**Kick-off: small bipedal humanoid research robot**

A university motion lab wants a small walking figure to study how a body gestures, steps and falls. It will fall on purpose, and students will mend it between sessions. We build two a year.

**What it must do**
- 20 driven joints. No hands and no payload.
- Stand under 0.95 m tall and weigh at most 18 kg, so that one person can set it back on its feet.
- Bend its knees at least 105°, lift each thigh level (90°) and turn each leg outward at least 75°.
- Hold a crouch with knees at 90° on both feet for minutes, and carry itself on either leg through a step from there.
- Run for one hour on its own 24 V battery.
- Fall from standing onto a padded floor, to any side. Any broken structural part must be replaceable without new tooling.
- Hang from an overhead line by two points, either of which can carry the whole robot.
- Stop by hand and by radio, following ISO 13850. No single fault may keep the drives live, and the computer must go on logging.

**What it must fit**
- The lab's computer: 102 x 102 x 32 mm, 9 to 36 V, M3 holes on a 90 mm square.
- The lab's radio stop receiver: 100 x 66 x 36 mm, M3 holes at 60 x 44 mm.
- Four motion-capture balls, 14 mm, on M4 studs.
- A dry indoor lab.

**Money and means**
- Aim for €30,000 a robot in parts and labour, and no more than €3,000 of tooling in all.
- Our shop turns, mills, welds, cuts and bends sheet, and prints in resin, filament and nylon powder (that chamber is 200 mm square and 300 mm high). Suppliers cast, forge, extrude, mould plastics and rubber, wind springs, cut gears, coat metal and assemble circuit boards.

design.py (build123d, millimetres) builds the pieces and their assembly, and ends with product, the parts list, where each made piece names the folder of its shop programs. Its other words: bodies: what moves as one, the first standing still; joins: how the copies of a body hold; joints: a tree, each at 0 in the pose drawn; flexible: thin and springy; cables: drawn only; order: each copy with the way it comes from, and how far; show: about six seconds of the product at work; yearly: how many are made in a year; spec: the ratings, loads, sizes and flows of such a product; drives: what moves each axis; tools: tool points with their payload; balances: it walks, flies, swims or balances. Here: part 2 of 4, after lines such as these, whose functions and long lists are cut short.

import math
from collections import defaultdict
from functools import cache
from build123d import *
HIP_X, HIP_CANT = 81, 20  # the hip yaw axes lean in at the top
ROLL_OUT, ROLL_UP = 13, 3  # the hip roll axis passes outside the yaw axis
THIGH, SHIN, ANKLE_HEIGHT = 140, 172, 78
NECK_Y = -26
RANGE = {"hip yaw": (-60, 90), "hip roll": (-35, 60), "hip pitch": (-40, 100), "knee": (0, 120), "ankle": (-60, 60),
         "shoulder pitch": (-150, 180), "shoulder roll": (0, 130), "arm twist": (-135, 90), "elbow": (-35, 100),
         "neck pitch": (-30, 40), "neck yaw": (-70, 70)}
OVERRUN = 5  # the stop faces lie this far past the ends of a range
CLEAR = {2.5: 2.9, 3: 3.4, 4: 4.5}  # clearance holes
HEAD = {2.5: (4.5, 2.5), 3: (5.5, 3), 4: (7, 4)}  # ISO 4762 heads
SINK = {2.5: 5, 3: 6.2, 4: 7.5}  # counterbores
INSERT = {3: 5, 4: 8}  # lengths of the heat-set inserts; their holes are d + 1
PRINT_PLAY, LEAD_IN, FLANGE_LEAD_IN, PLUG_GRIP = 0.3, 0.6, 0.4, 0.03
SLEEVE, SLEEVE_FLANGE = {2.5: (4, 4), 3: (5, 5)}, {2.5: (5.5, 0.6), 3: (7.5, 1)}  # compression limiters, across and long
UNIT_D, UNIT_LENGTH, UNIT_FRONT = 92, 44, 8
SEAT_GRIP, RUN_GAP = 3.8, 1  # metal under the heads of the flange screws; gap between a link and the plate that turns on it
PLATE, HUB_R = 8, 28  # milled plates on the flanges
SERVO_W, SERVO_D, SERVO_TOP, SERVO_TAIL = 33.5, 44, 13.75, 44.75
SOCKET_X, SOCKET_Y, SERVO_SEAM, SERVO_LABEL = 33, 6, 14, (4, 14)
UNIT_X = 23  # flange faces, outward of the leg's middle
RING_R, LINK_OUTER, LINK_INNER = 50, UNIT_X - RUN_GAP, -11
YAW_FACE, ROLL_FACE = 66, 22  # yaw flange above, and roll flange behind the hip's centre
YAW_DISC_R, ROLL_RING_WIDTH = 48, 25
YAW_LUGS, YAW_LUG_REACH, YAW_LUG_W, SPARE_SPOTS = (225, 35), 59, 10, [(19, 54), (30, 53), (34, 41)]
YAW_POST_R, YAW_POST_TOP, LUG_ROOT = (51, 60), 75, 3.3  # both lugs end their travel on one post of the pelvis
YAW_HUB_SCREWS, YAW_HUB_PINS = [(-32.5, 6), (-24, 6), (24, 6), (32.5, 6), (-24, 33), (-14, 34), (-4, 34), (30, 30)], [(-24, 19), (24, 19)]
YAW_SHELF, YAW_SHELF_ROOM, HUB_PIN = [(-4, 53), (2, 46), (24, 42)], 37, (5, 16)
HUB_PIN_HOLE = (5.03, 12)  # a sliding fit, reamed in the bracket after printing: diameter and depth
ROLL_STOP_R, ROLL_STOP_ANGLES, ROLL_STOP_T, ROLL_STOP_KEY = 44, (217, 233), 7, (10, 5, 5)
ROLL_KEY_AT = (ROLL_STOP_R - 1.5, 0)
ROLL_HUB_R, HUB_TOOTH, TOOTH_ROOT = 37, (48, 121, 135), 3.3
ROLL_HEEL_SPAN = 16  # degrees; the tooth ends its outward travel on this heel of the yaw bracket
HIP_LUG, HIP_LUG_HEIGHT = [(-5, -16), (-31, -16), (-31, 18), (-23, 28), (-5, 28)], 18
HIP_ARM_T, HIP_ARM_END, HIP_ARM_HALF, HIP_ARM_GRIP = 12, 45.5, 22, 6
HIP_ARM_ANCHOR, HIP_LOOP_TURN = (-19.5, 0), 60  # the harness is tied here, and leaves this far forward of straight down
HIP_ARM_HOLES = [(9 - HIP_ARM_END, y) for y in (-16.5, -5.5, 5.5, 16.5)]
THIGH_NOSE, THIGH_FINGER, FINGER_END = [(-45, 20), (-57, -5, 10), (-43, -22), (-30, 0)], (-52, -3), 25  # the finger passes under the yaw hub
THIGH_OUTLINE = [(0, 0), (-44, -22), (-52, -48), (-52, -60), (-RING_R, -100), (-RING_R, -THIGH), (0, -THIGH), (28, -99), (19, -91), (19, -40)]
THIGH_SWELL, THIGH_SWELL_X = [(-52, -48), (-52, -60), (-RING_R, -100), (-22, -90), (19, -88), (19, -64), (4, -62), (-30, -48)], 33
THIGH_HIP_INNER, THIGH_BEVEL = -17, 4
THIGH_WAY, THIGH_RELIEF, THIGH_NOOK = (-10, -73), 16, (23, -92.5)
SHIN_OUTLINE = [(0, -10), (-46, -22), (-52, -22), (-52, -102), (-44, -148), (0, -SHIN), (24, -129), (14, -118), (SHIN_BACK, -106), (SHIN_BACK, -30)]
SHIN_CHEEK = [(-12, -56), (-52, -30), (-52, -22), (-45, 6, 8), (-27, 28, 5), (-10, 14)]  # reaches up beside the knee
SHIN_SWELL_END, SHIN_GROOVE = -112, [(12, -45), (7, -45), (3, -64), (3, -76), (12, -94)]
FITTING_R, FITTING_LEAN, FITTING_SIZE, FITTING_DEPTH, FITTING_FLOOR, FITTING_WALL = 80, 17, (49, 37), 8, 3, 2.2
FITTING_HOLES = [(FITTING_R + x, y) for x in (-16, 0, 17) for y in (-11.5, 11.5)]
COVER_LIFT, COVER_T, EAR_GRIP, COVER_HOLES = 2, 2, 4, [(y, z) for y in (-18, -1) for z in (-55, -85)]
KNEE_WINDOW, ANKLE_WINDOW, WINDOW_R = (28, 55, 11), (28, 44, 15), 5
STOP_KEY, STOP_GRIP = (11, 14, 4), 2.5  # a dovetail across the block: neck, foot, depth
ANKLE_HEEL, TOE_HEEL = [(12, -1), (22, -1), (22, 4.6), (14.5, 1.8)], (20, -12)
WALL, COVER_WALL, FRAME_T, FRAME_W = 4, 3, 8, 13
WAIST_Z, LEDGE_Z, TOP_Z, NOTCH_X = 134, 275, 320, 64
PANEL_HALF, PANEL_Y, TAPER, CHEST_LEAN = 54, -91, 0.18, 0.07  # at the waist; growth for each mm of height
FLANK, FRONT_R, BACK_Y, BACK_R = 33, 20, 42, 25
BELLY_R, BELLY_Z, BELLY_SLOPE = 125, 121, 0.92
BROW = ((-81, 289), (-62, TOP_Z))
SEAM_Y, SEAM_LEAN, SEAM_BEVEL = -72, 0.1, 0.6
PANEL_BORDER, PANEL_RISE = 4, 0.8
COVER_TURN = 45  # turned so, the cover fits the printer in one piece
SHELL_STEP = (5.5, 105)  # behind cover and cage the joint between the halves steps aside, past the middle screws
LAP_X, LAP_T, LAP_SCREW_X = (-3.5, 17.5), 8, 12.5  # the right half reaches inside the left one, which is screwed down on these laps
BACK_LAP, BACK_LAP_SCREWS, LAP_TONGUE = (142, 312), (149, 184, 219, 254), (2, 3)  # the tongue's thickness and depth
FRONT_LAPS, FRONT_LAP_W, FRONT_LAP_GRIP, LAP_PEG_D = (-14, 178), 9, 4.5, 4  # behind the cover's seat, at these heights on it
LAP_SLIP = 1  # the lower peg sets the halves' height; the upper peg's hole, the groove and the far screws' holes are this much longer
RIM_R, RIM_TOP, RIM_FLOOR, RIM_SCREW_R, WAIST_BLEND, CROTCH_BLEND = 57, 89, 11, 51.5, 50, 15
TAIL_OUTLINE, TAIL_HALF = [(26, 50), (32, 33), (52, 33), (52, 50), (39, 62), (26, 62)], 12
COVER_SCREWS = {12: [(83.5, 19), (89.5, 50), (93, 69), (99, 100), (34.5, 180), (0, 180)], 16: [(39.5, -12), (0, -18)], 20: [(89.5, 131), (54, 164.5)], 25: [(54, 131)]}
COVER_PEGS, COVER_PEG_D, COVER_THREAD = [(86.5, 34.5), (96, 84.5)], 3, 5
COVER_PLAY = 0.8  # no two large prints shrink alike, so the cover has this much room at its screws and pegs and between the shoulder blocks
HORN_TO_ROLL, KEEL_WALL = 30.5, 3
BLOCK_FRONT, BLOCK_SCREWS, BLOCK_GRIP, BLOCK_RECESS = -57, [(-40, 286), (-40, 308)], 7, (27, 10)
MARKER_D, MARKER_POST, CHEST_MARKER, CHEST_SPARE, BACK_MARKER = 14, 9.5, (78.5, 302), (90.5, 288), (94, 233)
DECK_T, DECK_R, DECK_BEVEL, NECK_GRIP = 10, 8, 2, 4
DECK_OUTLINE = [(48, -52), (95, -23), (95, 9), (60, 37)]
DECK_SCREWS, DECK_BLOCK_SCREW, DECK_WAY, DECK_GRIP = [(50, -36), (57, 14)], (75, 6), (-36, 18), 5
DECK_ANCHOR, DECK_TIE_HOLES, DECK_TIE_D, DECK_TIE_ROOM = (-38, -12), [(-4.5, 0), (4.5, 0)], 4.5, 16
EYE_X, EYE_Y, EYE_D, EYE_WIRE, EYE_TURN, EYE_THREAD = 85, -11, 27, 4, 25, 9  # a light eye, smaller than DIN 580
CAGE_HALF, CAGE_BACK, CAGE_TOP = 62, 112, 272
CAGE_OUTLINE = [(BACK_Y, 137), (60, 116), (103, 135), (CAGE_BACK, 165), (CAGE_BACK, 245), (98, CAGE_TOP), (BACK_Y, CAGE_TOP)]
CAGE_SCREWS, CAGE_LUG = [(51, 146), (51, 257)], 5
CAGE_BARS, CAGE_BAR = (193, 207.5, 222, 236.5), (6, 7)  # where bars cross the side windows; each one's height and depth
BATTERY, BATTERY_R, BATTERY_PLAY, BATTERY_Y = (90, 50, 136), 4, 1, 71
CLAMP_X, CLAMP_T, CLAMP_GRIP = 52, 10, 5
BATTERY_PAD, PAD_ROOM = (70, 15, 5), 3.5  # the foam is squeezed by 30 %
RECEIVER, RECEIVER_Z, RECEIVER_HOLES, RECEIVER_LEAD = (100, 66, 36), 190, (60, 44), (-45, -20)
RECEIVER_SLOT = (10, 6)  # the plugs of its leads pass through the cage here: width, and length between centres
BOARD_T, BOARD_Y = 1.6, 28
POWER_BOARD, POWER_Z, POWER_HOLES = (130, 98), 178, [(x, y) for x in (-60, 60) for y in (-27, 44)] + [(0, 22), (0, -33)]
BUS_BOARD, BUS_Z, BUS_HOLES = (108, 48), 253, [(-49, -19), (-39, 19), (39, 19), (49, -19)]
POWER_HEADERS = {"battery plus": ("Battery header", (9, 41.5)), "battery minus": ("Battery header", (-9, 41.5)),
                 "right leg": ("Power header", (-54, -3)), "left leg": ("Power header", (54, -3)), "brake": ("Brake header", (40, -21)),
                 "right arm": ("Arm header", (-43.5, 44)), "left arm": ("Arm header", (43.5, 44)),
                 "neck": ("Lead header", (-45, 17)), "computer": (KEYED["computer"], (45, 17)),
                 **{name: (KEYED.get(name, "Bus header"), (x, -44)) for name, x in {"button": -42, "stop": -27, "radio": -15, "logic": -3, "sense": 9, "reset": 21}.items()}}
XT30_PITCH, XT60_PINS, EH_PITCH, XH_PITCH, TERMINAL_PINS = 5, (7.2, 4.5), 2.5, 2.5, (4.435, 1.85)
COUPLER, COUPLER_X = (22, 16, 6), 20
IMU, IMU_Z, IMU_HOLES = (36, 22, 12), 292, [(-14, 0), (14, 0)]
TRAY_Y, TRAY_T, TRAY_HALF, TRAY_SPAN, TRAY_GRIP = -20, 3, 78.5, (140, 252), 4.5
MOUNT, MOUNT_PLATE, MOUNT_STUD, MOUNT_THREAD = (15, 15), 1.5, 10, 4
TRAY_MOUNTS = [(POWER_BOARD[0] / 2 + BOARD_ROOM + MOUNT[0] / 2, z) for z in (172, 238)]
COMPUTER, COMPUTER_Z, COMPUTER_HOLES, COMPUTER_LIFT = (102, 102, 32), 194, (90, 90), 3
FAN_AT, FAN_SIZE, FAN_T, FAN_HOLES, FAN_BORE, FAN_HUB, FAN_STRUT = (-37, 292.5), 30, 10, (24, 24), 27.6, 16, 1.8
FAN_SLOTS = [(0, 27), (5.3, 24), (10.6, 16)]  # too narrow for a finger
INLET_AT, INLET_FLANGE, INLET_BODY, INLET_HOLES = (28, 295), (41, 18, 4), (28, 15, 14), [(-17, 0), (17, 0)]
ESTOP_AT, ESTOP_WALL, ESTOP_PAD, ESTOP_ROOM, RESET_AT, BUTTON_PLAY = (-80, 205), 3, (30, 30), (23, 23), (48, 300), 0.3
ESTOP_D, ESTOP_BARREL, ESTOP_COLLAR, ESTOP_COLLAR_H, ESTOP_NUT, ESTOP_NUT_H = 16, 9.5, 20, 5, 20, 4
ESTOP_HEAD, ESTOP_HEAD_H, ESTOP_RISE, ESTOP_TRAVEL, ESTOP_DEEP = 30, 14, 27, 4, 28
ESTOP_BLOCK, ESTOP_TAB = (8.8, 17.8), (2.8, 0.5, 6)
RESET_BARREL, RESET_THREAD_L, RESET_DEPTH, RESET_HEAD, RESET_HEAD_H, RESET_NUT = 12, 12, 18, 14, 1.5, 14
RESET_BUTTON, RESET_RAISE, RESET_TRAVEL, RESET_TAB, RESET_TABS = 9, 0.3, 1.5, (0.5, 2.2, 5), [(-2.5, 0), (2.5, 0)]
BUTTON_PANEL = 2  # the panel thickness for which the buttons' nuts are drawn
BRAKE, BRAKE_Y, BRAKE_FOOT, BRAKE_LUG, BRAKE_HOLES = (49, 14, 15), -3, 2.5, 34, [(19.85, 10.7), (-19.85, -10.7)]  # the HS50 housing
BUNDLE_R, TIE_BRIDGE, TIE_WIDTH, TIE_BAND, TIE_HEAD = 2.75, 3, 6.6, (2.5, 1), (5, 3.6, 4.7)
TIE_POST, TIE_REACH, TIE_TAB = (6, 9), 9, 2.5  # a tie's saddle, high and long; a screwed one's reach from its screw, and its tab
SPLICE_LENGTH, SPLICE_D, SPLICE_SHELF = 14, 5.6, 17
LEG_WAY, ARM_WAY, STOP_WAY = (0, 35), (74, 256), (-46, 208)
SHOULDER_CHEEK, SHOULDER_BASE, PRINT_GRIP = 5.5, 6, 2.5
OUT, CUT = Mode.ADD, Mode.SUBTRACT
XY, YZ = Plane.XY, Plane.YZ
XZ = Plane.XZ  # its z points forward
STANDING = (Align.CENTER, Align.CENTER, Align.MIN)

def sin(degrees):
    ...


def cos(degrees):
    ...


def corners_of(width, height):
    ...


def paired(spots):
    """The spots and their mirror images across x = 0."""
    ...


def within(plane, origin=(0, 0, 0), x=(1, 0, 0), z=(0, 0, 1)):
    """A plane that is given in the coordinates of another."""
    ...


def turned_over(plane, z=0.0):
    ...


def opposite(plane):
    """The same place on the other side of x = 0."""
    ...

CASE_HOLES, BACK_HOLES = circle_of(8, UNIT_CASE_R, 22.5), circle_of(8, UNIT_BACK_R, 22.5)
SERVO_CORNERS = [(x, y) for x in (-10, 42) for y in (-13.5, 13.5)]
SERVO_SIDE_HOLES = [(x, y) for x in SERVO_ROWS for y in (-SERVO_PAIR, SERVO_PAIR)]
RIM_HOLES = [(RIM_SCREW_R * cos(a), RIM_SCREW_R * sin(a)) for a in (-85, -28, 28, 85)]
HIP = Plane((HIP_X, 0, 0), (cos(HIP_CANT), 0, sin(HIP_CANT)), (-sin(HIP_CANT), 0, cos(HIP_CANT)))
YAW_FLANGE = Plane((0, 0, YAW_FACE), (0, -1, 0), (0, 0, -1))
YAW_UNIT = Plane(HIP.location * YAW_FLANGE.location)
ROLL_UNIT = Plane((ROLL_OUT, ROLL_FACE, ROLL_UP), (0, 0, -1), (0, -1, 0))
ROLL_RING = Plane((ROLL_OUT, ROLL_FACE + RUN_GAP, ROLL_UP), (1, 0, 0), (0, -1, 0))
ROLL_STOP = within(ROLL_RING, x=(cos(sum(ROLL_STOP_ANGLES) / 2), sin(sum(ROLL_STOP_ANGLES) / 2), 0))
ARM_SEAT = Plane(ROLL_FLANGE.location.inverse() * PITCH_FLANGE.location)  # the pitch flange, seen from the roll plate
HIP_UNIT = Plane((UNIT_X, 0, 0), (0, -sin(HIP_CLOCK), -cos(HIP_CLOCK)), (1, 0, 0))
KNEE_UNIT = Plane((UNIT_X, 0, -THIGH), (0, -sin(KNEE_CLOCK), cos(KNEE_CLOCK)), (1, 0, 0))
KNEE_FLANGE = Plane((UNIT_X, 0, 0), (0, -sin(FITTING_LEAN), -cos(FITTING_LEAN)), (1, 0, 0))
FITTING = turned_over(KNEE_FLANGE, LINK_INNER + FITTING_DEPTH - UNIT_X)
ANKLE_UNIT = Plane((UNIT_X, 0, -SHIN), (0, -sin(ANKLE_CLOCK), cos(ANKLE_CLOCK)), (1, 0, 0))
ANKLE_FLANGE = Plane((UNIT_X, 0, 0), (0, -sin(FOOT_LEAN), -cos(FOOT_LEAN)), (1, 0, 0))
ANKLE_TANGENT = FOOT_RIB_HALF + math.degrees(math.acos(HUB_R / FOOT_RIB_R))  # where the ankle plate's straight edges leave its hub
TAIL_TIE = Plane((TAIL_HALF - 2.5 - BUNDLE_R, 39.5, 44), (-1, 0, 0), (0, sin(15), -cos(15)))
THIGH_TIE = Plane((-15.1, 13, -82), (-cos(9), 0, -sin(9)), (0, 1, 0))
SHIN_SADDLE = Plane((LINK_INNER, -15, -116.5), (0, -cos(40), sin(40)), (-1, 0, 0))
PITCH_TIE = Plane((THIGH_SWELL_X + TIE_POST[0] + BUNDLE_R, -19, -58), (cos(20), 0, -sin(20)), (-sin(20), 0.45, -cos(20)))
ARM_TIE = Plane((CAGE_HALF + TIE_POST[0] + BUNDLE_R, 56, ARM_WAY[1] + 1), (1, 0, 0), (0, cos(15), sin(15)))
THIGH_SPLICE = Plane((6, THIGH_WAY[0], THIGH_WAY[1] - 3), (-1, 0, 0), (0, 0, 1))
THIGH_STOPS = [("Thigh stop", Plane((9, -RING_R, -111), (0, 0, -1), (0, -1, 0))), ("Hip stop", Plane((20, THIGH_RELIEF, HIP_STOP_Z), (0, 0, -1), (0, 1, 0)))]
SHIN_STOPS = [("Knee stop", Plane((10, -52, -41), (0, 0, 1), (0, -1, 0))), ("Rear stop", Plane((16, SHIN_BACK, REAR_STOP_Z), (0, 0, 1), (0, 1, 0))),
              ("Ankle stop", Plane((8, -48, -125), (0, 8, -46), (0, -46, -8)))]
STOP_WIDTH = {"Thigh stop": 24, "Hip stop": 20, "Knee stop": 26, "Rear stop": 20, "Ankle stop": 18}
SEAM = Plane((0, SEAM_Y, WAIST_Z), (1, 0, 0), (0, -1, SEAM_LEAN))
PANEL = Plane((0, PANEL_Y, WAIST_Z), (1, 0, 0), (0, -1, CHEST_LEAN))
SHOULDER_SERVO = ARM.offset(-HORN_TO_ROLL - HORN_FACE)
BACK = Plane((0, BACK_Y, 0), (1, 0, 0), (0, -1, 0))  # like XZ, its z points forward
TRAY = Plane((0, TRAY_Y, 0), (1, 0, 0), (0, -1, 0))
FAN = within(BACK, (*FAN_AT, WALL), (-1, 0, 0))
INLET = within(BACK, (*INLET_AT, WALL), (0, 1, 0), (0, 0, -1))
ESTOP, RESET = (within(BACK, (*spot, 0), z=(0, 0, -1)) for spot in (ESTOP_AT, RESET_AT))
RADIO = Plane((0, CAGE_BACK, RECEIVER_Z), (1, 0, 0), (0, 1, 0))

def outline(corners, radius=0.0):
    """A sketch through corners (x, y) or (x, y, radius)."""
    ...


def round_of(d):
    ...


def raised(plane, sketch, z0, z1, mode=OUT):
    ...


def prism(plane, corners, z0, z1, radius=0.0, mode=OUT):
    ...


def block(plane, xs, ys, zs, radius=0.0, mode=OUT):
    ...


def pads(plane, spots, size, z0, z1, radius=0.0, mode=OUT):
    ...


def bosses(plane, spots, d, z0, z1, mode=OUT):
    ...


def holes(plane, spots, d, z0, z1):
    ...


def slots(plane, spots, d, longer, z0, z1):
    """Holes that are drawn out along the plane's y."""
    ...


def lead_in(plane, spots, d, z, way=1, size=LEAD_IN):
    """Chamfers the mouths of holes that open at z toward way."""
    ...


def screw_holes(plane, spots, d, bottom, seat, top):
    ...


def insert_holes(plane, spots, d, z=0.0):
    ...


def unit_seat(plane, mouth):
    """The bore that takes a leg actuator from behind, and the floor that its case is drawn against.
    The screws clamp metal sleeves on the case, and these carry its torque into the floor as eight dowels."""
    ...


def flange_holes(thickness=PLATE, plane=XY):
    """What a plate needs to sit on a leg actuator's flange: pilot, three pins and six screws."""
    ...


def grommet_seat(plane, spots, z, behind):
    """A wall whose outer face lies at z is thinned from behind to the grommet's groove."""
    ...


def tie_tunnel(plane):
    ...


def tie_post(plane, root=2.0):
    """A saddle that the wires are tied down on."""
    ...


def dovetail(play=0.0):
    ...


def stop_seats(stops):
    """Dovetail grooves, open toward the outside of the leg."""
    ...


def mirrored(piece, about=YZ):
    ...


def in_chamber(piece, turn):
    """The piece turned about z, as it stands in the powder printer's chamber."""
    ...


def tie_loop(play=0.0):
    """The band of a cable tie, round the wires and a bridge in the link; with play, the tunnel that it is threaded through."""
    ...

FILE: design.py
def make_cable_tie():
    with BuildPart() as part:
        raised(XY, tie_loop(), -TIE_BAND[0] / 2, TIE_BAND[0] / 2)
        pads(XY, [(0.8, (TIE_WIDTH + TIE_HEAD[1]) / 2)], TIE_HEAD[:2], -TIE_HEAD[2] / 2, TIE_HEAD[2] / 2, 0.5)
    return part.part


def make_tie_saddle():
    """The origin lies under its screw; the wires run along y."""
    with BuildPart() as part:
        block(XY, (-4, TIE_REACH), (-TIE_POST[1] / 2, TIE_POST[1] / 2), (0, TIE_TAB), 3)
        tie_post(Plane((TIE_REACH, 0, TIE_POST[0] + BUNDLE_R), (0, 0, 1), (0, 1, 0)), 0)
        holes(XY, [(0, 0)], CLEAR[3], 0, TIE_TAB)
    return part.part


def make_splice():
    """Two crimped barrels, plus and minus, each in its own nylon sleeve; they are drawn as one"""
    with BuildPart() as part:
        bosses(YZ, paired([(XT30_PITCH / 2, SPLICE_D / 2)]), SPLICE_D, -SPLICE_LENGTH / 2, SPLICE_LENGTH / 2)
        pads(XY, [(0, 0)], (SPLICE_LENGTH, XT30_PITCH), 0, SPLICE_D / 2)
    return part.part


def make_brake_resistor():
    """Wire-wound, in a ribbed aluminium housing with two feet and a solder lug at each end."""
    length, width, height = BRAKE
    with BuildPart() as part:
        pads(XY, [(0, 0)], (length, width), 0, height)
        pads(XY, [(0, y) for y in (-4, 0, 4)], (length, 1.6), height - 1.5, height, mode=CUT)
        pads(XY, BRAKE_HOLES, (9, 8), 0, BRAKE_FOOT)
        holes(XY, BRAKE_HOLES, 3.2, 0, BRAKE_FOOT)
        pads(XY, [(0, 0)], (2 * BRAKE_LUG + 4, 4), height / 2 - 1, height / 2)
    return part.part


def make_stop_button():
    """Collar and threaded barrel of the emergency stop; z = 0 lies on the panel."""
    with BuildPart() as part:
        bosses(XY, [(0, 0)], ESTOP_COLLAR, 0, ESTOP_COLLAR_H)
        fillet(part.edges().group_by(Axis.Z)[-1], 1.2)
        Cylinder(ESTOP_D / 2, ESTOP_BARREL, rotation=(180, 0, 0), align=STANDING)
        with Locations((0, 0, ESTOP_COLLAR_H)):
            Cylinder(0.41 * ESTOP_D + 0.15, 2 * ESTOP_TRAVEL + 2, mode=CUT)  # the head's stem slides here
    return part.part


def make_stop_head():
    with BuildPart() as part:
        bosses(XY, [(0, 0)], ESTOP_HEAD, ESTOP_RISE - ESTOP_HEAD_H, ESTOP_RISE)
        fillet(part.edges().group_by(Axis.Z)[-1], ESTOP_HEAD_H / 2)
        fillet(part.edges().group_by(Axis.Z)[0], 1.5)
        with Locations((0, 0, ESTOP_COLLAR_H - 0.8)):
            Cylinder(0.41 * ESTOP_D, ESTOP_RISE - ESTOP_COLLAR_H - 2, align=STANDING)
        with BuildSketch(XY.offset(ESTOP_RISE)):  # arrows that show the way to turn
            for a in (0, 120, 240):
                SlotArc(CenterArc((0, 0), 0.19 * ESTOP_HEAD, a, 60), 0.035 * ESTOP_HEAD)
                with Locations(Location((0.19 * ESTOP_HEAD * cos(a), 0.19 * ESTOP_HEAD * sin(a), 0), (0, 0, a + 30))):
                    RegularPolygon(0.07 * ESTOP_HEAD, 3)
        extrude(amount=-0.7, mode=CUT)
    return part.part


def make_stop_nut():
    with BuildPart() as part:
        with Locations((0, 0, -BUTTON_PANEL - ESTOP_NUT_H / 2)):
            Cylinder(ESTOP_NUT / 2, ESTOP_NUT_H)
            with PolarLocations(ESTOP_NUT / 2, 12):
                Cylinder(0.05 * ESTOP_NUT, ESTOP_NUT_H, mode=CUT)
            Cylinder(ESTOP_D / 2, ESTOP_NUT_H, mode=CUT)
    return part.part


def stop_tabs():
    return corners_of(ESTOP_BLOCK[0], ESTOP_BLOCK[1] - 1.6 * ESTOP_TAB[0])


def make_stop_contacts():
    """Two contact blocks that open by force, on a coupling that clips to the barrel's end."""
    width, length = ESTOP_BLOCK
    with BuildPart() as part:
        pads(XY, [(0, 0)], (ESTOP_COLLAR, ESTOP_COLLAR), -ESTOP_BARREL - 6, -ESTOP_BARREL, 2)
        pads(XY, paired([(width / 2, 0)]), (width - 0.3, length), -ESTOP_DEEP, -ESTOP_BARREL - 6)
        pads(XY, stop_tabs(), ESTOP_TAB[:2], -ESTOP_DEEP - ESTOP_TAB[2], -ESTOP_DEEP)
    return part.part


def make_reset_button():
    """z = 0 lies on the panel."""
    end = -RESET_DEPTH - RESET_TAB[2]
    with BuildPart() as part:
        bosses(XY, [(0, 0)], RESET_HEAD, 0, RESET_HEAD_H)
        chamfer(part.edges().group_by(Axis.Z)[-1], 0.8)
        bosses(XY, [(0, 0)], RESET_BARREL, -RESET_THREAD_L, 0)
        bosses(XY, [(0, 0)], RESET_BARREL - 2, -RESET_DEPTH, 0)
        pads(XY, RESET_TABS, RESET_TAB[:2], end, -RESET_DEPTH)
        holes(YZ, [(0, end + 2)], 1.2, -RESET_BARREL, RESET_BARREL)
        holes(XY, [(0, 0)], RESET_BUTTON + 0.2, RESET_HEAD_H - 2.6 - RESET_TRAVEL, RESET_HEAD_H)
    return part.part


def make_reset_cap():
    with BuildPart() as part:
        bosses(XY, [(0, 0)], RESET_BUTTON, RESET_HEAD_H - 2.5, RESET_HEAD_H + RESET_RAISE)
        fillet(part.edges().group_by(Axis.Z)[-1], 0.25)
    return part.part


def make_reset_nut():
    with BuildPart() as part:
        with BuildSketch(XY.offset(-BUTTON_PANEL)):
            RegularPolygon(RESET_NUT / 2, 6, major_radius=False)
            Circle(RESET_BARREL / 2 + 0.04, mode=CUT)
        extrude(amount=-3)
    return part.part


def make_header(length, width, height):
    """A keyed board socket with the harness's plug in it; the two are drawn as one"""
    with BuildPart() as part:
        prism(XY, [(-length / 2, -width / 2), (length / 2 - 1.5, -width / 2), (length / 2, 1.5 - width / 2), (length / 2, width / 2 - 1.5), (length / 2 - 1.5, width / 2), (-length / 2, width / 2)], 0, height)
    return part.part


def make_leg_coupler():
    """An in-line socket with its plug, two poles for the supply and two for the bus; the two are drawn as one"""
    with BuildPart() as part:
        pads(XY, [(0, 0)], COUPLER[:2], 0, COUPLER[2])
        chamfer(part.edges().filter_by(Axis.X).group_by(Axis.Z)[-1], 1.2)
    return part.part


# ================================================================ boards
def make_board(size, spots):
    with BuildPart() as part:
        pads(XY, [(0, 0)], size, 0, BOARD_T)
        holes(XY, spots, 3.2, 0, BOARD_T)
    return part.part


def spots_of(header, headers=POWER_HEADERS):
    return [spot for kind, spot in headers.values() if kind == header]


def make_power_board():
    with BuildPart() as part:
        add(make_board(POWER_BOARD, POWER_HOLES))
        pitch, d = XT60_PINS
        holes(XY, [(x + way * pitch / 2, y) for kind in ("Power header", "Brake header") for x, y in spots_of(kind) for way in (-1, 1)], d, 0, BOARD_T)
        pitch, d = TERMINAL_PINS
        holes(XY, [(x + i * pitch, y + j * pitch) for x, y in spots_of("Battery header") for i in (-1, 0, 1) for j in (-1, 0, 1)], d, 0, BOARD_T)
    return part.part


def make_bus_board():
    return make_board(BUS_BOARD, BUS_HOLES)


# ================================================================ torso
def half_width(z):
    return PANEL_HALF + FLANK + TAPER * (z - WAIST_Z)


def chest_section(z, inset):
    x, y, side = half_width(z) - FLANK, PANEL_Y + CHEST_LEAN * (z - WAIST_Z) + inset, half_width(z) - inset
    panel = [] if inset else [(x - PANEL_BORDER - 1, y - PANEL_RISE), (x - PANEL_BORDER, y)]
    half = [*panel, (x, y), (side, y + (side - x) / 4, FRONT_R - inset), (side, BACK_Y - inset, BACK_R - inset)]
    return XY.offset(z) * outline(half + [(-c[0], *c[1:]) for c in reversed(half)])


def under_hips(height):
    """All that lies under the two slanted faces that stand this high on the yaw axes."""
    middle = height / cos(HIP_CANT) - HIP_X * sin(HIP_CANT) / cos(HIP_CANT)
    edge = middle + 150 * sin(HIP_CANT) / cos(HIP_CANT)
    return [(0, middle), (150, edge), (150, 0), (-150, 0), (-150, edge)]


@cache
def hip_drums(inset):
    with BuildPart() as part:
        bosses(HIP, [(0, 0)], 2 * (RIM_R - inset), RIM_TOP - 15, 172)
        prism(YZ, [(72 - 1.2 * inset, 89), (3 - 1.2 * inset, 195), (90, 195)], -150, 150, mode=CUT)
        split(bisect_by=YZ)
        mirror(about=YZ)
    return part.part


@cache
def torso_skin(inset=0.0):
    """Chest and hips in one solid; with an inset, the room inside."""
    low, shift = 50, inset * math.hypot(1, BELLY_SLOPE)
    front = PANEL_Y - 1 + BELLY_SLOPE * (BELLY_Z - low) + shift
    with BuildSketch() as belly:
        with Locations((0, front + BELLY_R)):
            Circle(BELLY_R)
        with Locations((0, front + BELLY_R + 200)):
            Rectangle(2 * BELLY_R, 400)
    (y0, z0), (y1, z1) = BROW
    with BuildPart() as part:
        loft([chest_section(low + 5, inset), chest_section(TOP_Z - inset, inset)], ruled=True)
        extrude(XY.offset(low) * belly.sketch, 400, dir=(0, -BELLY_SLOPE, 1), mode=Mode.INTERSECT)
        prism(YZ, [(2 * y0 - y1 + 1.2 * inset, 2 * z0 - z1), (2 * y1 - y0 + 1.2 * inset, 2 * z1 - z0), (-120, 2 * z1 - z0)], -150, 150, mode=CUT)
        add(hip_drums(inset))
        prism(XZ, under_hips(RIM_TOP + (RIM_FLOOR if inset else 0)), -150, 150, mode=CUT)
        for side in (1, -1):
            block(XY, (side * (NOTCH_X - inset), side * 150), (-120, 120), (LEDGE_Z - inset, TOP_Z + 5), mode=CUT)
        if not inset:
            creases = [(e, e.position_at(0.5)) for e in part.edges().filter_by(GeomType.BSPLINE)]
            fillet([e for e, p in creases if abs(p.X) > HIP_X - 1 and abs(p.Z - WAIST_Z) < 20 and p.Y > -50], WAIST_BLEND)
    return part.part


def cover_spots():
    return paired([spot for spots in COVER_SCREWS.values() for spot in spots])


def shoulder_keel(play, z0, z1, mode):
    block(SHOULDER_SERVO, (-SERVO_TOP - KEEL_WALL - play, SERVO_TAIL + KEEL_WALL + play), (-SERVO_W / 2 - KEEL_WALL - play, SERVO_W / 2 + KEEL_WALL + play), (z0, z1), 2, mode)


def lap_spots(heights):
    return [(LAP_SCREW_X, height) for height in heights]


def laps(play=0.0, rise=0.0):
    """Cuts the strip down the back and the two blocks in front out of the room round them."""
    across = LAP_X[0], LAP_X[1] + play
    block(BACK, across, (BACK_LAP[0] - play, BACK_LAP[1] + play), (WALL, WALL + LAP_T + rise), mode=CUT)
    for height in FRONT_LAPS:
        block(SEAM, across, (height - FRONT_LAP_W / 2 - play, height + FRONT_LAP_W / 2 + play), (-FRAME_T - LAP_T - play, -FRAME_T), mode=CUT)

@cache
def torso_shell():
    opening = [(0, -8), (40, -3), (half_width(WAIST_Z) - FRAME_W, 5), (half_width(WAIST_Z + 122) - FRAME_W, 122), (44, 122), (44, 173), (0, 173)]
    board_spots = [(x, POWER_Z + y) for x, y in POWER_HOLES] + [(x, BUS_Z + y) for x, y in BUS_HOLES] + [(x, IMU_Z + y) for x, y in IMU_HOLES]
    with BuildPart() as room:
        add(torso_skin(WALL))
        block(SEAM, (-150, 150), (-80, 220), (-FRAME_T, 60), mode=CUT)
        laps()
        holes(BACK, board_spots, 8, -5, BACK_Y - BOARD_Y)
        holes(BACK, paired(TRAY_MOUNTS), 12, -5, BACK_Y - TRAY_Y - MOUNT[1])
        holes(BACK, paired(CAGE_SCREWS), 11, -5, 11)
        holes(XY, paired(DECK_SCREWS), 11, TOP_Z - 11, TOP_Z)
        for side in (1, -1):
            holes(YZ, BLOCK_SCREWS, 9, side * (NOTCH_X - 8), side * NOTCH_X)
    with BuildPart() as left_cuts:
        bosses(HIP, [(0, 0)], UNIT_D + 2, RIM_TOP - 1, RIM_TOP + RIM_FLOOR + 1)
        extrude(HIP.offset(YAW_FACE + UNIT_LENGTH + 1) * round_of(UNIT_D + 2), 25, dir=(0, 0, -1))  # the pelvis comes in from straight below
        bosses(turned_over(HIP, RIM_TOP), RIM_HOLES, 5, -INSERT[4] - 1.5, 0)
        shoulder_keel(PRINT_PLAY / 2, -SERVO_D, 20, OUT)  # the servo's leads pass through this window
        bosses(YZ, BLOCK_SCREWS, 4, NOTCH_X - INSERT[3] - 1.5, NOTCH_X)
        mirror(about=YZ)
    with BuildPart() as part:
        add(torso_skin())
        split(bisect_by=SEAM, keep=Keep.BOTTOM)
        pads(ESTOP, [(0, 0)], ESTOP_PAD, -18, 0, 6)  # the stop button stands in the lee of the back pack, where no fall lands on it
        add(room.part, mode=CUT)
        pads(ESTOP, [(0, 0)], ESTOP_ROOM, -ESTOP_DEEP, -ESTOP_WALL, 3, CUT)
        holes(ESTOP, [(0, 0)], ESTOP_D + BUTTON_PLAY, -WALL, 0)
        holes(RESET, [(0, 0)], RESET_BARREL + BUTTON_PLAY, -WALL, 0)
        prism(SEAM, paired(opening[1:-1]) + [opening[0]], -FRAME_T - 1, 1, 3, CUT)
        add(left_cuts.part, mode=CUT)
        insert_holes(SEAM, cover_spots(), 3)
        holes(SEAM, paired(COVER_PEGS), COVER_PEG_D + COVER_PLAY, -4, 0)
        insert_holes(XY, paired(DECK_SCREWS), 4, TOP_Z)
        insert_holes(turned_over(BACK), [(x, -z) for x, z in paired(CAGE_SCREWS)], 4)
        insert_holes(BACK, board_spots, 3, BACK_Y - BOARD_Y)
        holes(TRAY.offset(-MOUNT[1]), paired(TRAY_MOUNTS), 5, -MOUNT_STUD - 1.5, 0)
        grommet_seat(turned_over(BACK), [(x, -z) for x, z in (*paired([ARM_WAY]), STOP_WAY)], 0, -WALL - 1)
        block(XY, (-42, 42), (-36, 28), (TOP_Z - 6, TOP_Z), 5, CUT)
        block(XY, (-10, 10), (-10, BACK_Y - WALL), (60, 95), 3, CUT)
        pads(INLET, [(0, 0)], (INLET_BODY[0] + PRINT_PLAY, INLET_BODY[1] + PRINT_PLAY), 0, WALL, 1, CUT)
        holes(INLET, INLET_HOLES, CLEAR[3], 0, WALL)
        holes(FAN, corners_of(*FAN_HOLES), CLEAR[3], -WALL, 0)
        for x, height in paired(FAN_SLOTS):
            pads(FAN, [(x, 0)], (3.5, height), -WALL, 0, 1.5, CUT)
        pads(BACK, [(x, z) for x in (-29, -22, 22, 29) for z in (165, 200)], (4, 28), -5, 5, 1.5, CUT)  # air inlets behind the battery
        pads(XZ, [(0, 83)], (18, 3), 44, 65, 1.4, CUT)  # the slot in the belly
    return part.part


@cache
def left_of_joint():
    # The powder printer takes no piece that is over 200 across, so the shell is two halves, lapped, tongued, pegged and screwed together
    x, z = SHELL_STEP
    with BuildPart() as part:
        prism(XZ, [(0, 40), (0, z), (x, z), (x, TOP_Z + 5), (150, TOP_Z + 5), (150, 40)], -120, 120)
        laps(1, BACK_Y - BOARD_Y)  # both bosses of the inertial unit stay on the right half, so that the joint cannot turn the sensor
    return part.part


def joint_keys(play, mode, slip=0.0):
    """The tongue down the back and the two pegs in front; with play and slip, their groove, hole and slot."""
    x, (thick, depth), ends = SHELL_STEP[0], LAP_TONGUE, (play + slip) / 2
    block(BACK, (x, x + depth + play), (BACK_LAP[0] - ends, BACK_LAP[1] + ends), (WALL - thick - play / 2, WALL + play), mode=mode)
    face, pegs = within(SEAM, (x, 0, -FRAME_T / 2), (0, 0, -1), (1, 0, 0)), [(0, height) for height in FRONT_LAPS]
    if slip:
        slots(face, [pegs.pop()], LAP_PEG_D + play, slip, 0, depth + play)
    bosses(face, pegs, LAP_PEG_D + play, 0, depth + play, mode)


def make_torso_shell_left():
    (lower, upper), seat = lap_spots(FRONT_LAPS), FRONT_LAP_GRIP - FRAME_T
    with BuildPart() as part:
        add(torso_shell())
        add(left_of_joint(), mode=Mode.INTERSECT)
        joint_keys(PRINT_PLAY, CUT, LAP_SLIP)
        slots(BACK, lap_spots(BACK_LAP_SCREWS), CLEAR[3], LAP_SLIP, 0, WALL)
        screw_holes(SEAM, [lower], 3, -FRAME_T, seat, 0)
        slots(SEAM, [upper], CLEAR[3], LAP_SLIP, -FRAME_T, seat)
        slots(SEAM, [upper], SINK[3], LAP_SLIP, seat, 0)
    return part.part


def make_torso_shell_right():
    with BuildPart() as part:
        add(torso_shell())
        add(left_of_joint(), mode=CUT)
        joint_keys(0, OUT)
        insert_holes(turned_over(BACK), lap_spots(-z for z in BACK_LAP_SCREWS), 3, -WALL)
        insert_holes(SEAM, lap_spots(FRONT_LAPS), 3, -FRAME_T)
    return part.part


def make_chest_cover():
    with BuildPart() as room:
        add(torso_skin(COVER_WALL))
        holes(SEAM, cover_spots() + paired(COVER_PEGS), 9, -1, 40)
    with BuildPart() as part:
        add(torso_skin())
        split(bisect_by=SEAM, keep=Keep.TOP)
        chamfer(part.faces().filter_by(SEAM).sort_by(SortBy.AREA)[-1].edges(), SEAM_BEVEL)
        add(room.part, mode=CUT)
        bosses(SEAM, paired(COVER_PEGS), COVER_PEG_D, -3, 0)
        for side in (1, -1):
            block(XY, (side * (NOTCH_X - COVER_PLAY / 2), side * 150), (-120, 0), (LEDGE_Z, TOP_Z + 5), mode=CUT)
        block(PANEL, (-NOTCH_X, NOTCH_X), (BROW[0][1] - WAIST_Z - PANEL_BORDER, TOP_Z - WAIST_Z), (0, 2 * PANEL_RISE), mode=CUT)  # the panel's border under the brow
        for length, spots in COVER_SCREWS.items():
            holes(SEAM, paired(spots), 3 + COVER_PLAY, 0, length - COVER_THREAD)
            holes(SEAM, paired(spots), SINK[3], length - COVER_THREAD, 40)
    return in_chamber(part.part, COVER_TURN)


def yaw_lug(angle):
    return outline([(0, -YAW_LUG_W / 2), (YAW_LUG_REACH, -YAW_LUG_W / 2, 1), (YAW_LUG_REACH, YAW_LUG_W / 2, 1), (0, YAW_LUG_W / 2)]).rotate(Axis.Z, angle)


def yaw_post_outline():
    """Its two ends are the flanks of the hub's lugs, each at the end of its travel."""
    inward, outward = YAW_LUGS[0] + RANGE["hip yaw"][0] - OVERRUN, YAW_LUGS[1] + RANGE["hip yaw"][1] + OVERRUN
    with BuildSketch() as sketch:
        add(sector(*YAW_POST_R, outward, inward))
        for angle in (inward, outward):
            Rectangle(3 * YAW_LUG_REACH, YAW_LUG_W, angle, mode=CUT)
    return sketch.sketch


def make_pelvis():
    bottom = YAW_FACE + RUN_GAP
    with BuildSketch() as rim:
        Circle(RIM_R)
        add(outline([(RIM_R * cos(105), RIM_R * sin(105)), (-75, 39), (-75, -39), (RIM_R * cos(105), -RIM_R * sin(105))]))
    with BuildPart() as part:
        raised(HIP, rim.sketch, bottom, RIM_TOP)
        chamfer(part.faces().sort_by(Axis(HIP.origin, HIP.z_dir))[0].edges(), 6)
        unit_seat(YAW_UNIT, YAW_FACE - RIM_TOP)
        screw_holes(turned_over(HIP, RIM_TOP), RIM_HOLES, 4, 0, 12, RIM_TOP - bottom)
        raised(HIP, yaw_post_outline(), YAW_FACE - PLATE + 0.5, YAW_POST_TOP)
        split(bisect_by=YZ)
        mirror(about=YZ)
        fillet([e for e in part.edges().filter_by(GeomType.LINE) if abs(e.center().X) < 0.01 and e.center().Y < -30], CROTCH_BLEND)
        prism(YZ, TAIL_OUTLINE, -TAIL_HALF, TAIL_HALF)  # leads the leg wires out between the hips
        prism(YZ, [(LEG_WAY[1] - 6, 80), (LEG_WAY[1] + 2.5, 80), (LEG_WAY[1] + 2.5, 62), (LEG_WAY[1] + 14, 48), (LEG_WAY[1] + 14, 30), (LEG_WAY[1], 30), (LEG_WAY[1] - 6, 50)], 2.5 - TAIL_HALF, TAIL_HALF - 2.5, mode=CUT)
        tie_tunnel(TAIL_TIE)
        tie_tunnel(opposite(TAIL_TIE))
    return part.part


@cache
def make_shoulder_block_left():
    def storey(z, nose, side, tail):
        return XY.offset(z) * outline([(NOTCH_X, BLOCK_FRONT), (nose, BLOCK_FRONT), (side, -31), (side, 30), (tail, BACK_Y), (NOTCH_X, BACK_Y)])

    back, (reach, deep) = turned_over(SHOULDER_SERVO, -SERVO_D / 2), BLOCK_RECESS
    with BuildPart() as part:
        loft([storey(LEDGE_Z, 104, 110, 98), storey(TOP_Z, 74, 94, 82)], ruled=True)
        shoulder_keel(0, -SERVO_D / 2 - PRINT_GRIP, 4, OUT)
        block(SHOULDER_SERVO, (-SERVO_TOP - 0.15, SERVO_TAIL + 0.15), (-SERVO_W / 2 - 0.15, SERVO_W / 2 + 0.15), (-SERVO_D / 2, 40), mode=CUT)
        screw_holes(back, SERVO_CORNERS, 2.5, 0, PRINT_GRIP, 30)
        pads(back, [(SOCKET_X - 2, 0)], (13, 24), 0, 30, 1, CUT)
        screw_holes(YZ, BLOCK_SCREWS, 3, NOTCH_X, NOTCH_X + BLOCK_GRIP, 120)
        prism(XZ, [(NOTCH_X, LEDGE_Z), (NOTCH_X + reach, LEDGE_Z), (NOTCH_X, LEDGE_Z + reach)], -BLOCK_FRONT - deep, -BLOCK_FRONT, mode=CUT)
        insert_holes(XZ, [CHEST_MARKER], 4, -BLOCK_FRONT)
        insert_holes(XZ, [CHEST_SPARE], 3, -BLOCK_FRONT)
        insert_holes(XY, [DECK_BLOCK_SCREW], 4, TOP_Z)
    return part.part


def make_shoulder_block_right():
    return mirrored(make_shoulder_block_left())


def neck_screw_spots():
    return [(x, NECK_Y + y) for y, x in SERVO_SIDE_HOLES]


def deck_tie_holes():
    return [(DECK_ANCHOR[0] + x, DECK_ANCHOR[1] + y) for x, y in DECK_TIE_HOLES]


def brake_screw_spots():
    return [(x, BRAKE_Y - y) for x, y in BRAKE_HOLES]


def make_deck():
    with BuildPart() as part:
        prism(XY, paired(DECK_OUTLINE), 0, DECK_T, DECK_R)
        chamfer(part.edges().group_by(Axis.Z)[-1], DECK_BEVEL)
        screw_holes(XY, paired([*DECK_SCREWS, DECK_BLOCK_SCREW]), 4, 0, DECK_GRIP, DECK_T)
        screw_holes(turned_over(XY, DECK_T), [(x, -y) for x, y in neck_screw_spots()], 2.5, 0, NECK_GRIP, DECK_T)
        holes(XY, paired([(EYE_X, EYE_Y)]), 6, 0, DECK_T)
        holes(XY, brake_screw_spots(), 3, 0, DECK_T)
        grommet_seat(XY, [DECK_WAY], DECK_T, 0)
        holes(XY, [DECK_ANCHOR], DECK_TIE_ROOM, 0, DECK_T - TIE_BRIDGE)
        holes(XY, deck_tie_holes(), DECK_TIE_D, 0, DECK_T)
    return part.part


def make_battery_cage():
    inner = [(BACK_Y - 5, 141), (BACK_Y + 1.5, 141), (61, 120.5), (100, 138), (CAGE_BACK - WALL, 165.5), (CAGE_BACK - WALL, 244), (96, CAGE_TOP - WALL), (BACK_Y - 5, CAGE_TOP - WALL)]
    windows = [[(49, 190), (49, 248), (88, 248)], [(54, 180), (100, 180), (100, 222), (84, 222)]]
    floor, rear = CAGE_TOP - BATTERY[2], turned_over(BACK)
    with BuildPart() as part:
        prism(YZ, CAGE_OUTLINE, -CAGE_HALF, CAGE_HALF)
        prism(YZ, inner, WALL - CAGE_HALF, CAGE_HALF - WALL, mode=CUT)
        for corners in windows:
            prism(YZ, corners, -CAGE_HALF, CAGE_HALF, 2.5, CUT)
        for side in (1, -1):  # bars keep a fall off the cells, and let the air through
            pads(YZ, [(78, z) for z in CAGE_BARS], (64, CAGE_BAR[0]), side * (CAGE_HALF - CAGE_BAR[1]), side * CAGE_HALF)
        for side in (1, -1):
            prism(YZ, [(BACK_Y + 2, 139), (61, 119), (99, 136), (99, floor + 16), (BACK_Y + 2, floor + 16)], side * 25, side * (CAGE_HALF - WALL + 1))
        pads(BACK, [(x + math.copysign(2, x), z) for x, z in paired(CAGE_SCREWS)], (16, 16), -CAGE_LUG, 0)
        bosses(XY, paired([(CLAMP_X, BATTERY_Y)]), 9, CAGE_TOP - 9, CAGE_TOP)
        bosses(YZ, [BACK_MARKER], 11, CAGE_HALF - 11, CAGE_HALF)
        bosses(YZ, [BACK_MARKER], 11, -CAGE_HALF, 11 - CAGE_HALF)
        tie_post(ARM_TIE)
        tie_post(opposite(ARM_TIE))
        pads(XY, [(0, BATTERY_Y)], (BATTERY[0] + BATTERY_PLAY, BATTERY[1] + BATTERY_PLAY), floor, CAGE_TOP, BATTERY_R, CUT)
        insert_holes(XY, paired([(CLAMP_X, BATTERY_Y)]), 3, CAGE_TOP)
        insert_holes(YZ, [BACK_MARKER], 4, CAGE_HALF)
        insert_holes(turned_over(YZ), [(BACK_MARKER[0], -BACK_MARKER[1])], 4, CAGE_HALF)
        screw_holes(rear, [(x, -z) for x, z in paired(CAGE_SCREWS)], 4, 0, CAGE_LUG, CAGE_BACK)
        holes(RADIO, corners_of(*RECEIVER_HOLES), CLEAR[3], -WALL - 1, 0)
        slots(RADIO, [RECEIVER_LEAD], *RECEIVER_SLOT, -WALL, 0)
    return part.part


def make_battery_clamp():
    with BuildPart() as part:
        pads(XY, [(0, 0)], (2 * CLAMP_X + 12, 16), 0, CLAMP_T, 5)
        chamfer(part.edges().group_by(Axis.Z)[-1], 1)
        pads(XY, [(0, 0)], (BATTERY[0] + 2, 20), 0, PAD_ROOM, mode=CUT)
        screw_holes(XY, paired([(CLAMP_X, 0)]), 3, 0, CLAMP_GRIP, CLAMP_T)
    return part.part


def computer_spots():
    return [(x, COMPUTER_Z + y) for x, y in corners_of(*COMPUTER_HOLES)]


def make_tray():
    low, high = TRAY_SPAN
    with BuildPart() as part:
        prism(XY, paired([(58, low), (TRAY_HALF, low + 27), (TRAY_HALF, high)]), 0, TRAY_T, 4)
        bosses(XY, computer_spots(), 9, TRAY_T, TRAY_T + COMPUTER_LIFT)
        pads(XY, paired([(20, 184)]), (32, 50), 0, TRAY_T, 5, CUT)
        pads(XY, paired([(62, 205)]), (20, 46), 0, TRAY_T, 5, CUT)  # the legs' fuses are pulled through these
        bosses(XY, paired(TRAY_MOUNTS), 9, TRAY_T, TRAY_GRIP)
        holes(XY, paired(TRAY_MOUNTS), CLEAR[4], 0, TRAY_GRIP)
        holes(XY, computer_spots(), CLEAR[3], 0, TRAY_T + COMPUTER_LIFT)
    return part.part


# ================================================================ legs
def roll_stop_holes():
    half = (ROLL_STOP_ANGLES[1] - ROLL_STOP_ANGLES[0]) / 2
    return [(ROLL_STOP_R * cos(a), ROLL_STOP_R * sin(a)) for a in (-half, half)]


def yaw_hub_outline():
    with BuildSketch() as sketch:
        Circle(YAW_DISC_R)
        for angle in YAW_LUGS:
            add(yaw_lug(angle))
        fillet([v for v in sketch.vertices() if abs(math.hypot(v.X, v.Y) - YAW_DISC_R) < 0.01 and abs(v.Y) > 1], LUG_ROOT)
    return sketch.sketch


@cache
def make_yaw_hub_left():
    """The disc under the yaw flange; z = 0 lies on the yaw bracket, which hangs on it by eight screws and two dowels."""
    with BuildPart() as part:
        raised(XY, yaw_hub_outline(), 0, PLATE)
        screw_holes(XY, YAW_HUB_SCREWS, 4, 0, SEAT_GRIP, PLATE)
        holes(XY, YAW_HUB_PINS, HUB_PIN[0], 0, PLATE)
        lead_in(XY, YAW_HUB_PINS, HUB_PIN[0], 0, -1, FLANGE_LEAD_IN)
        flange_holes(plane=YAW_FLANGE.offset(YAW_FACE - PLATE))
    return part.part


def make_yaw_hub_right():
    return mirrored(make_yaw_hub_left())


@cache
def make_yaw_bracket_left():
    front, under, cheek = ROLL_FACE + RUN_GAP, YAW_FACE - PLATE, ROLL_OUT - RING_R
    rear = front + ROLL_RING_WIDTH
    heel = 180 + HUB_TOOTH[2] - HIP_CANT + RANGE["hip roll"][1] + OVERRUN
    with BuildSketch() as ring:
        with Locations((ROLL_OUT, ROLL_UP)):
            Circle(RING_R)
        add(outline([(cheek, ROLL_UP), (cheek, under), (40.5, under), (ROLL_OUT + RING_R * cos(25), ROLL_UP + RING_R * sin(25))]))
    with BuildPart() as part:
        raised(XZ, ring.sketch, -rear, -front)
        chamfer([e for e in part.edges().filter_by(Plane.XZ) if e.center().Z < under - 1 and (e.center().Y > front + 1 or e.center().X > cheek + 1)], 1.5)
        prism(YZ, [(rear + 1, 38), (rear - 12, YAW_FACE + 1), (rear + 1, YAW_FACE + 1)], -60, 70, mode=CUT)
        prism(YZ, [(YAW_SHELF[0][0], under), *YAW_SHELF, (YAW_SHELF[-1][0] + 2, under)], cheek, -cheek)
        holes(XY, [(0, 0)], YAW_SHELF_ROOM, YAW_SHELF[-1][1] - 1, under)  # the driver reaches the flange screws here
        unit_seat(ROLL_UNIT, ROLL_FACE - rear)
        holes(ROLL_UNIT, CASE_HOLES, SLEEVE_FLANGE[3][0] + PRINT_PLAY, 0, 30)
        raised(ROLL_RING, sector(ROLL_HUB_R + 2, RING_R - 1.5, heel, heel + ROLL_HEEL_SPAN, 1), 0, ROLL_STOP_T)
        insert_holes(XY, YAW_HUB_SCREWS, 4, under)
        holes(XY, YAW_HUB_PINS, HUB_PIN_HOLE[0], under - HUB_PIN_HOLE[1], under)
        lead_in(XY, YAW_HUB_PINS, HUB_PIN_HOLE[0], under)
        insert_holes(ROLL_STOP, roll_stop_holes(), 3)
        pads(ROLL_STOP, [ROLL_KEY_AT], (ROLL_STOP_KEY[0] + PRINT_PLAY, ROLL_STOP_KEY[1] + PRINT_PLAY), -ROLL_STOP_KEY[2], 0, mode=CUT)
        insert_holes(turned_over(YZ), [(y, -z) for y, z in SPARE_SPOTS], 3, -cheek)
    return part.part


def make_yaw_bracket_right():
    return mirrored(make_yaw_bracket_left())


def sector(inner, outer, start, end, radius=0.0):
    """A piece of a ring between two angles."""
    with BuildSketch() as sketch:
        Circle(outer)
        add(outline([(0, 0), *((3 * outer * cos(a), 3 * outer * sin(a)) for a in (start, end))]), mode=Mode.INTERSECT)
        Circle(inner, mode=CUT)
        if radius:
            fillet(sketch.vertices(), radius)
    return sketch.sketch


def make_roll_stop():
    with BuildPart() as part:
        raised(XY, sector(ROLL_HUB_R + 2, RING_R - 1, -16, 16, 2), 0, ROLL_STOP_T)
        pads(XY, [ROLL_KEY_AT], ROLL_STOP_KEY[:2], -ROLL_STOP_KEY[2], 0)
        screw_holes(XY, roll_stop_holes(), 3, 0, ROLL_STOP_T - HEAD[3][1], ROLL_STOP_T)
    return part.part


def roll_plate_outline():
    reach, start, end = HUB_TOOTH
    with BuildSketch() as sketch:
        Circle(ROLL_HUB_R)
        add(sector(ROLL_HUB_R - 6, reach, start, end, 1.5))
        fillet([v for v in sketch.vertices() if abs(math.hypot(v.X, v.Y) - ROLL_HUB_R) < 0.01 and v.Y > 1], TOOTH_ROOT)
    return sketch.sketch


@cache
def make_roll_plate_left():
    """A disc on the roll flange. The hip arm stands in the rebate of its lug, and its tooth meets the roll stop."""
    with BuildPart() as part:
        raised(XY, roll_plate_outline(), 0, PLATE)
        prism(XY, HIP_LUG, PLATE, PLATE + HIP_LUG_HEIGHT, 2)
        block(ARM_SEAT, (-HIP_ARM_END, 0), (-40, 40), (-20, HIP_ARM_T), mode=CUT)
        flange_holes(PLATE + HIP_LUG_HEIGHT)
        holes(ARM_SEAT, HIP_ARM_HOLES, 4, HIP_ARM_T, HIP_ARM_T + 15)
    return part.part


def make_roll_plate_right():
    return mirrored(make_roll_plate_left(), XZ)


def hip_arm_outline():
    touch = 180 - math.degrees(math.atan2(HIP_ARM_HALF, HIP_ARM_END) + math.acos(HUB_R / math.hypot(HIP_ARM_END, HIP_ARM_HALF)))
    x, y = HUB_R * cos(touch), HUB_R * sin(touch)
    with BuildSketch() as sketch:
        with BuildLine():
            Polyline((x, y), (-HIP_ARM_END, HIP_ARM_HALF), (-HIP_ARM_END, -HIP_ARM_HALF), (x, -y))
            ThreePointArc((x, -y), (HUB_R, 0), (x, y))
        make_face()
        fillet(sketch.vertices().group_by(Axis.X)[0], 1.5)
    return sketch.sketch


def make_hip_arm():
    # From the roll plate to the pitch flange
    with BuildPart() as part:
        raised(XY, hip_arm_outline(), 0, HIP_ARM_T)
        flange_holes(HIP_ARM_T)
        holes(XY, [HIP_ARM_ANCHOR], 3, 0, HIP_ARM_T)
        screw_holes(turned_over(XY, HIP_ARM_T), HIP_ARM_HOLES, 4, 0, HIP_ARM_GRIP, HIP_ARM_T)
    return part.part

@cache
def make_thigh_left():
    with BuildSketch() as side:
        with Locations((0, 0), (0, -THIGH)):
            Circle(RING_R)
        add(outline(THIGH_OUTLINE))
    with BuildPart() as bevel:
        for z in (0, -THIGH):
            with Locations(YZ.offset(LINK_OUTER - THIGH_BEVEL).location * Pos(0, z)):
                Cylinder(RING_R + 1, THIGH_BEVEL + 1, align=STANDING)
                Cone(RING_R + 0.5, RING_R - THIGH_BEVEL - 0.5, THIGH_BEVEL + 1, align=STANDING, mode=CUT)
        prism(YZ, THIGH_OUTLINE, 0, THIGH_SWELL_X, mode=CUT)
    with BuildPart() as part:
        raised(YZ, side.sketch, THIGH_HIP_INNER, LINK_OUTER)
        add(bevel.part, mode=CUT)
        prism(YZ, THIGH_SWELL, LINK_OUTER, THIGH_SWELL_X)
        prism(XZ, [(THIGH_HIP_INNER, -RING_R - 2), (LINK_INNER, RING_R - THIGH), (LINK_INNER, -THIGH - 60), (-30, -THIGH - 60), (-30, -RING_R - 2)], -60, 60, mode=CUT)
        for x in (THIGH_HIP_INNER, THIGH_SWELL_X):
            chamfer(part.faces().filter_by(Axis.X).sort_by_distance((x, -30, -45))[0].outer_wire().edges().filter_by(lambda e: e.center().Z > -51 or x > 0), 1)
        prism(YZ, THIGH_NOSE, THIGH_HIP_INNER + 8, LINK_OUTER - 2)
        pads(YZ, [THIGH_FINGER], (7, 8), LINK_OUTER - 6, FINGER_END, 1)
        unit_seat(HIP_UNIT, THIGH_HIP_INNER - UNIT_X)
        unit_seat(KNEE_UNIT, LINK_INNER - UNIT_X)
        prism(YZ, [(-25, -50), (7, -51), (7, -89), (-25, -91)], -20, 12, 4, CUT)  # room for the wires
        grommet_seat(YZ, [THIGH_WAY], THIGH_SWELL_X, 0)
        # Two reliefs clear the yaw bracket and the roll stop when the leg swings back
        prism(XY, [(-4, 19), (0, THIGH_RELIEF), (40, THIGH_RELIEF), (40, 22), (-4, 22)], -91, -50, mode=CUT)
        prism(YZ, [(20, -51.5), (8.5, -65.5, 2), (17, -73.5)], 1, 40, mode=CUT)
        tie_tunnel(THIGH_TIE)
        tie_post(PITCH_TIE)
        pads(THIGH_SPLICE, [(0, 0)], (SPLICE_LENGTH, SPLICE_D + XT30_PITCH), -SPLICE_SHELF, 0)
        holes(YZ, [THIGH_NOOK], 7, THIGH_HIP_INNER, THIGH_SWELL_X)  # the ankle's wires lie here, under the hip stop
        prism(YZ, [(-46, -56), (-30, -56), (-30, -84), (-45, -90)], -6, THIGH_SWELL_X, 3, CUT)
        stop_seats(THIGH_STOPS)
    return part.part


def make_thigh_right():
    return mirrored(make_thigh_left())


def cover_ears():
    """The two back screws beside the plugs of hip and knee actuator, as (y, z) on the thigh."""
    points = [unit.from_local_coords((*BACK_HOLES[k], 0)) for unit in (HIP_UNIT, KNEE_UNIT) for k in (0, 7)]
    return [(p.Y, p.Z) for p in points]


@cache
def make_cable_cover_left():
    back, ears = UNIT_X - UNIT_LENGTH, cover_ears()
    with BuildPart() as part:
        front, rear = sorted(ears)[:2], sorted(ears)[2:]
        prism(YZ, [(y - 4, z) for y, z in sorted(front, key=lambda e: e[1])] + [(y + 4, z) for y, z in sorted(rear, key=lambda e: -e[1])], back - COVER_LIFT - COVER_T, back - COVER_LIFT)
        bosses(YZ, ears, 8.5, back - EAR_GRIP, back)
        for unit in (HIP_UNIT, KNEE_UNIT):
            pads(unit, [(43, 0)], (24, 13), -UNIT_LENGTH - 8, -UNIT_LENGTH, 5, CUT)
        holes(YZ, ears, CLEAR[2.5], back - 8, back)
        holes(YZ, COVER_HOLES, 2.2, back - 8, back)
    return part.part


def make_cable_cover_right():
    return mirrored(make_cable_cover_left())


def knee_plate_outline(play=0.0):
    half, end = FITTING_SIZE[1] / 2 + play, FITTING_R + FITTING_SIZE[0] / 2 + play
    root = ((HUB_R + play) * cos(80), (HUB_R + play) * sin(80))
    with BuildSketch() as sketch:
        Circle(HUB_R + play)
        add(outline([root, (58, half, 40), (end, half, 6), (end, -half, 6), (58, -half, 40), (root[0], -root[1])]))
    return sketch.sketch


def fitting_outline(inset=0.0):
    """A rounded oblong whose upper edge follows the knee."""
    with BuildSketch() as sketch:
        with Locations((FITTING_R - 2, 0)):
            Rectangle(FITTING_SIZE[0] + 4 - 2 * inset, FITTING_SIZE[1] - 2 * inset)
        Circle(FITTING_R - FITTING_SIZE[0] / 2 + 1.5 + inset, mode=CUT)
        fillet(sketch.vertices(), 3.5)
    return sketch.sketch


@cache
def make_shin_left():
    with BuildSketch() as side:
        with Locations((0, -SHIN)):
            Circle(RING_R)
        add(outline(SHIN_OUTLINE))
        Circle(RING_R + RUN_GAP, mode=CUT)
    turn = RANGE["ankle"][1] + OVERRUN + ANKLE_TANGENT
    toe_down = within(Plane(Pos(0, 0, -SHIN) * ANKLE_FLANGE.location), x=(cos(turn), sin(turn), 0))
    with BuildSketch() as heel:
        add(outline([(HUB_R, -TOE_HEEL[0]), (HUB_R, -RING_R), (RING_R, -RING_R), (RING_R, TOE_HEEL[1]), (HUB_R + 7, TOE_HEEL[1])]))
        Circle(RING_R - 0.5, mode=Mode.INTERSECT)
    with BuildPart() as part:
        raised(YZ, side.sketch, LINK_INNER, UNIT_X + PLATE)
        prism(XZ, [(LINK_OUTER, SHIN_SWELL_END), (UNIT_X + PLATE + 1, SHIN_SWELL_END + 12), (40, SHIN_SWELL_END), (40, -SHIN - 60), (LINK_OUTER, -SHIN - 60)], -60, 60, mode=CUT)
        chamfer(part.faces().sort_by(Axis.X)[0].edges(), 1)
        prism(YZ, SHIN_CHEEK, UNIT_X, UNIT_X + PLATE)
        raised(toe_down, heel.sketch, -RUN_GAP, PLATE)  # the ankle plate's edge lands here with the toe down
        unit_seat(ANKLE_UNIT, LINK_INNER - UNIT_X)
        raised(KNEE_FLANGE, knee_plate_outline(PRINT_PLAY / 2), 0, PLATE, CUT)
        raised(FITTING, fitting_outline(-PRINT_PLAY / 2), 0, FITTING_DEPTH, CUT)
        holes(KNEE_FLANGE, FITTING_HOLES, CLEAR[3], LINK_INNER - UNIT_X, 0)
        pads(KNEE_FLANGE, [(FITTING_R, 0)], (36, 13), LINK_INNER - UNIT_X, 0, 3, CUT)
        insert_holes(SHIN_SADDLE, [(0, 0)], 3)
        prism(within(SHIN_STOPS[-1][1], z=(0, -1, 0)), ANKLE_HEEL, -14, -4)  # the ankle plate lands on this heel with the toe up
        prism(YZ, SHIN_GROOVE, UNIT_X + 1.5, UNIT_X + PLATE, mode=CUT)  # for the ankle's wires
        stop_seats(SHIN_STOPS)
    return part.part


def make_shin_right():
    return mirrored(make_shin_left())


def window(start, end, half):
    return outline([(start, -half), (end, -half), (end, half), (start, half)], WINDOW_R)


def make_knee_plate():
    with BuildPart() as part:
        raised(XY, knee_plate_outline(), 0, PLATE)
        raised(XY, window(*KNEE_WINDOW), 0, PLATE, CUT)
        flange_holes()
        holes(XY, FITTING_HOLES, 3, 0, PLATE)
    return part.part


def make_shin_fitting():
    with BuildPart() as part:
        raised(XY, fitting_outline(), 0, FITTING_DEPTH)
        raised(XY, fitting_outline(FITTING_WALL), FITTING_FLOOR, FITTING_DEPTH, CUT)
        holes(XY, FITTING_HOLES, CLEAR[3], 0, FITTING_FLOOR)
    return part.part


def make_stop(name, profile):
    """A block that ends a joint's travel. It slides into its dovetail from the outside of the leg, and its screw only keeps it there."""
    half = STOP_WIDTH[name] / 2
    with BuildPart() as part:
        prism(XZ, profile, -half, half)
        chamfer([e for e in part.edges().filter_by(Plane.XZ) if min(v.Z for v in e.vertices()) > 1], 0.8)
        stop_key(name)
    return part.part


def stop_key(name):
    prism(XZ, dovetail(), -STOP_WIDTH[name] / 2, STOP_WIDTH[name] / 2)
    screw_holes(XY, [(0, 0)], 3, -STOP_KEY[2], STOP_GRIP, 25)


def make_thigh_stop():
    """It meets the knee stop face to face, just past the straight leg."""
    return make_stop("Thigh stop", [(-8, 0), (27.6, 0), (27.3, 6), (26.5, 7), (-7, 7)])
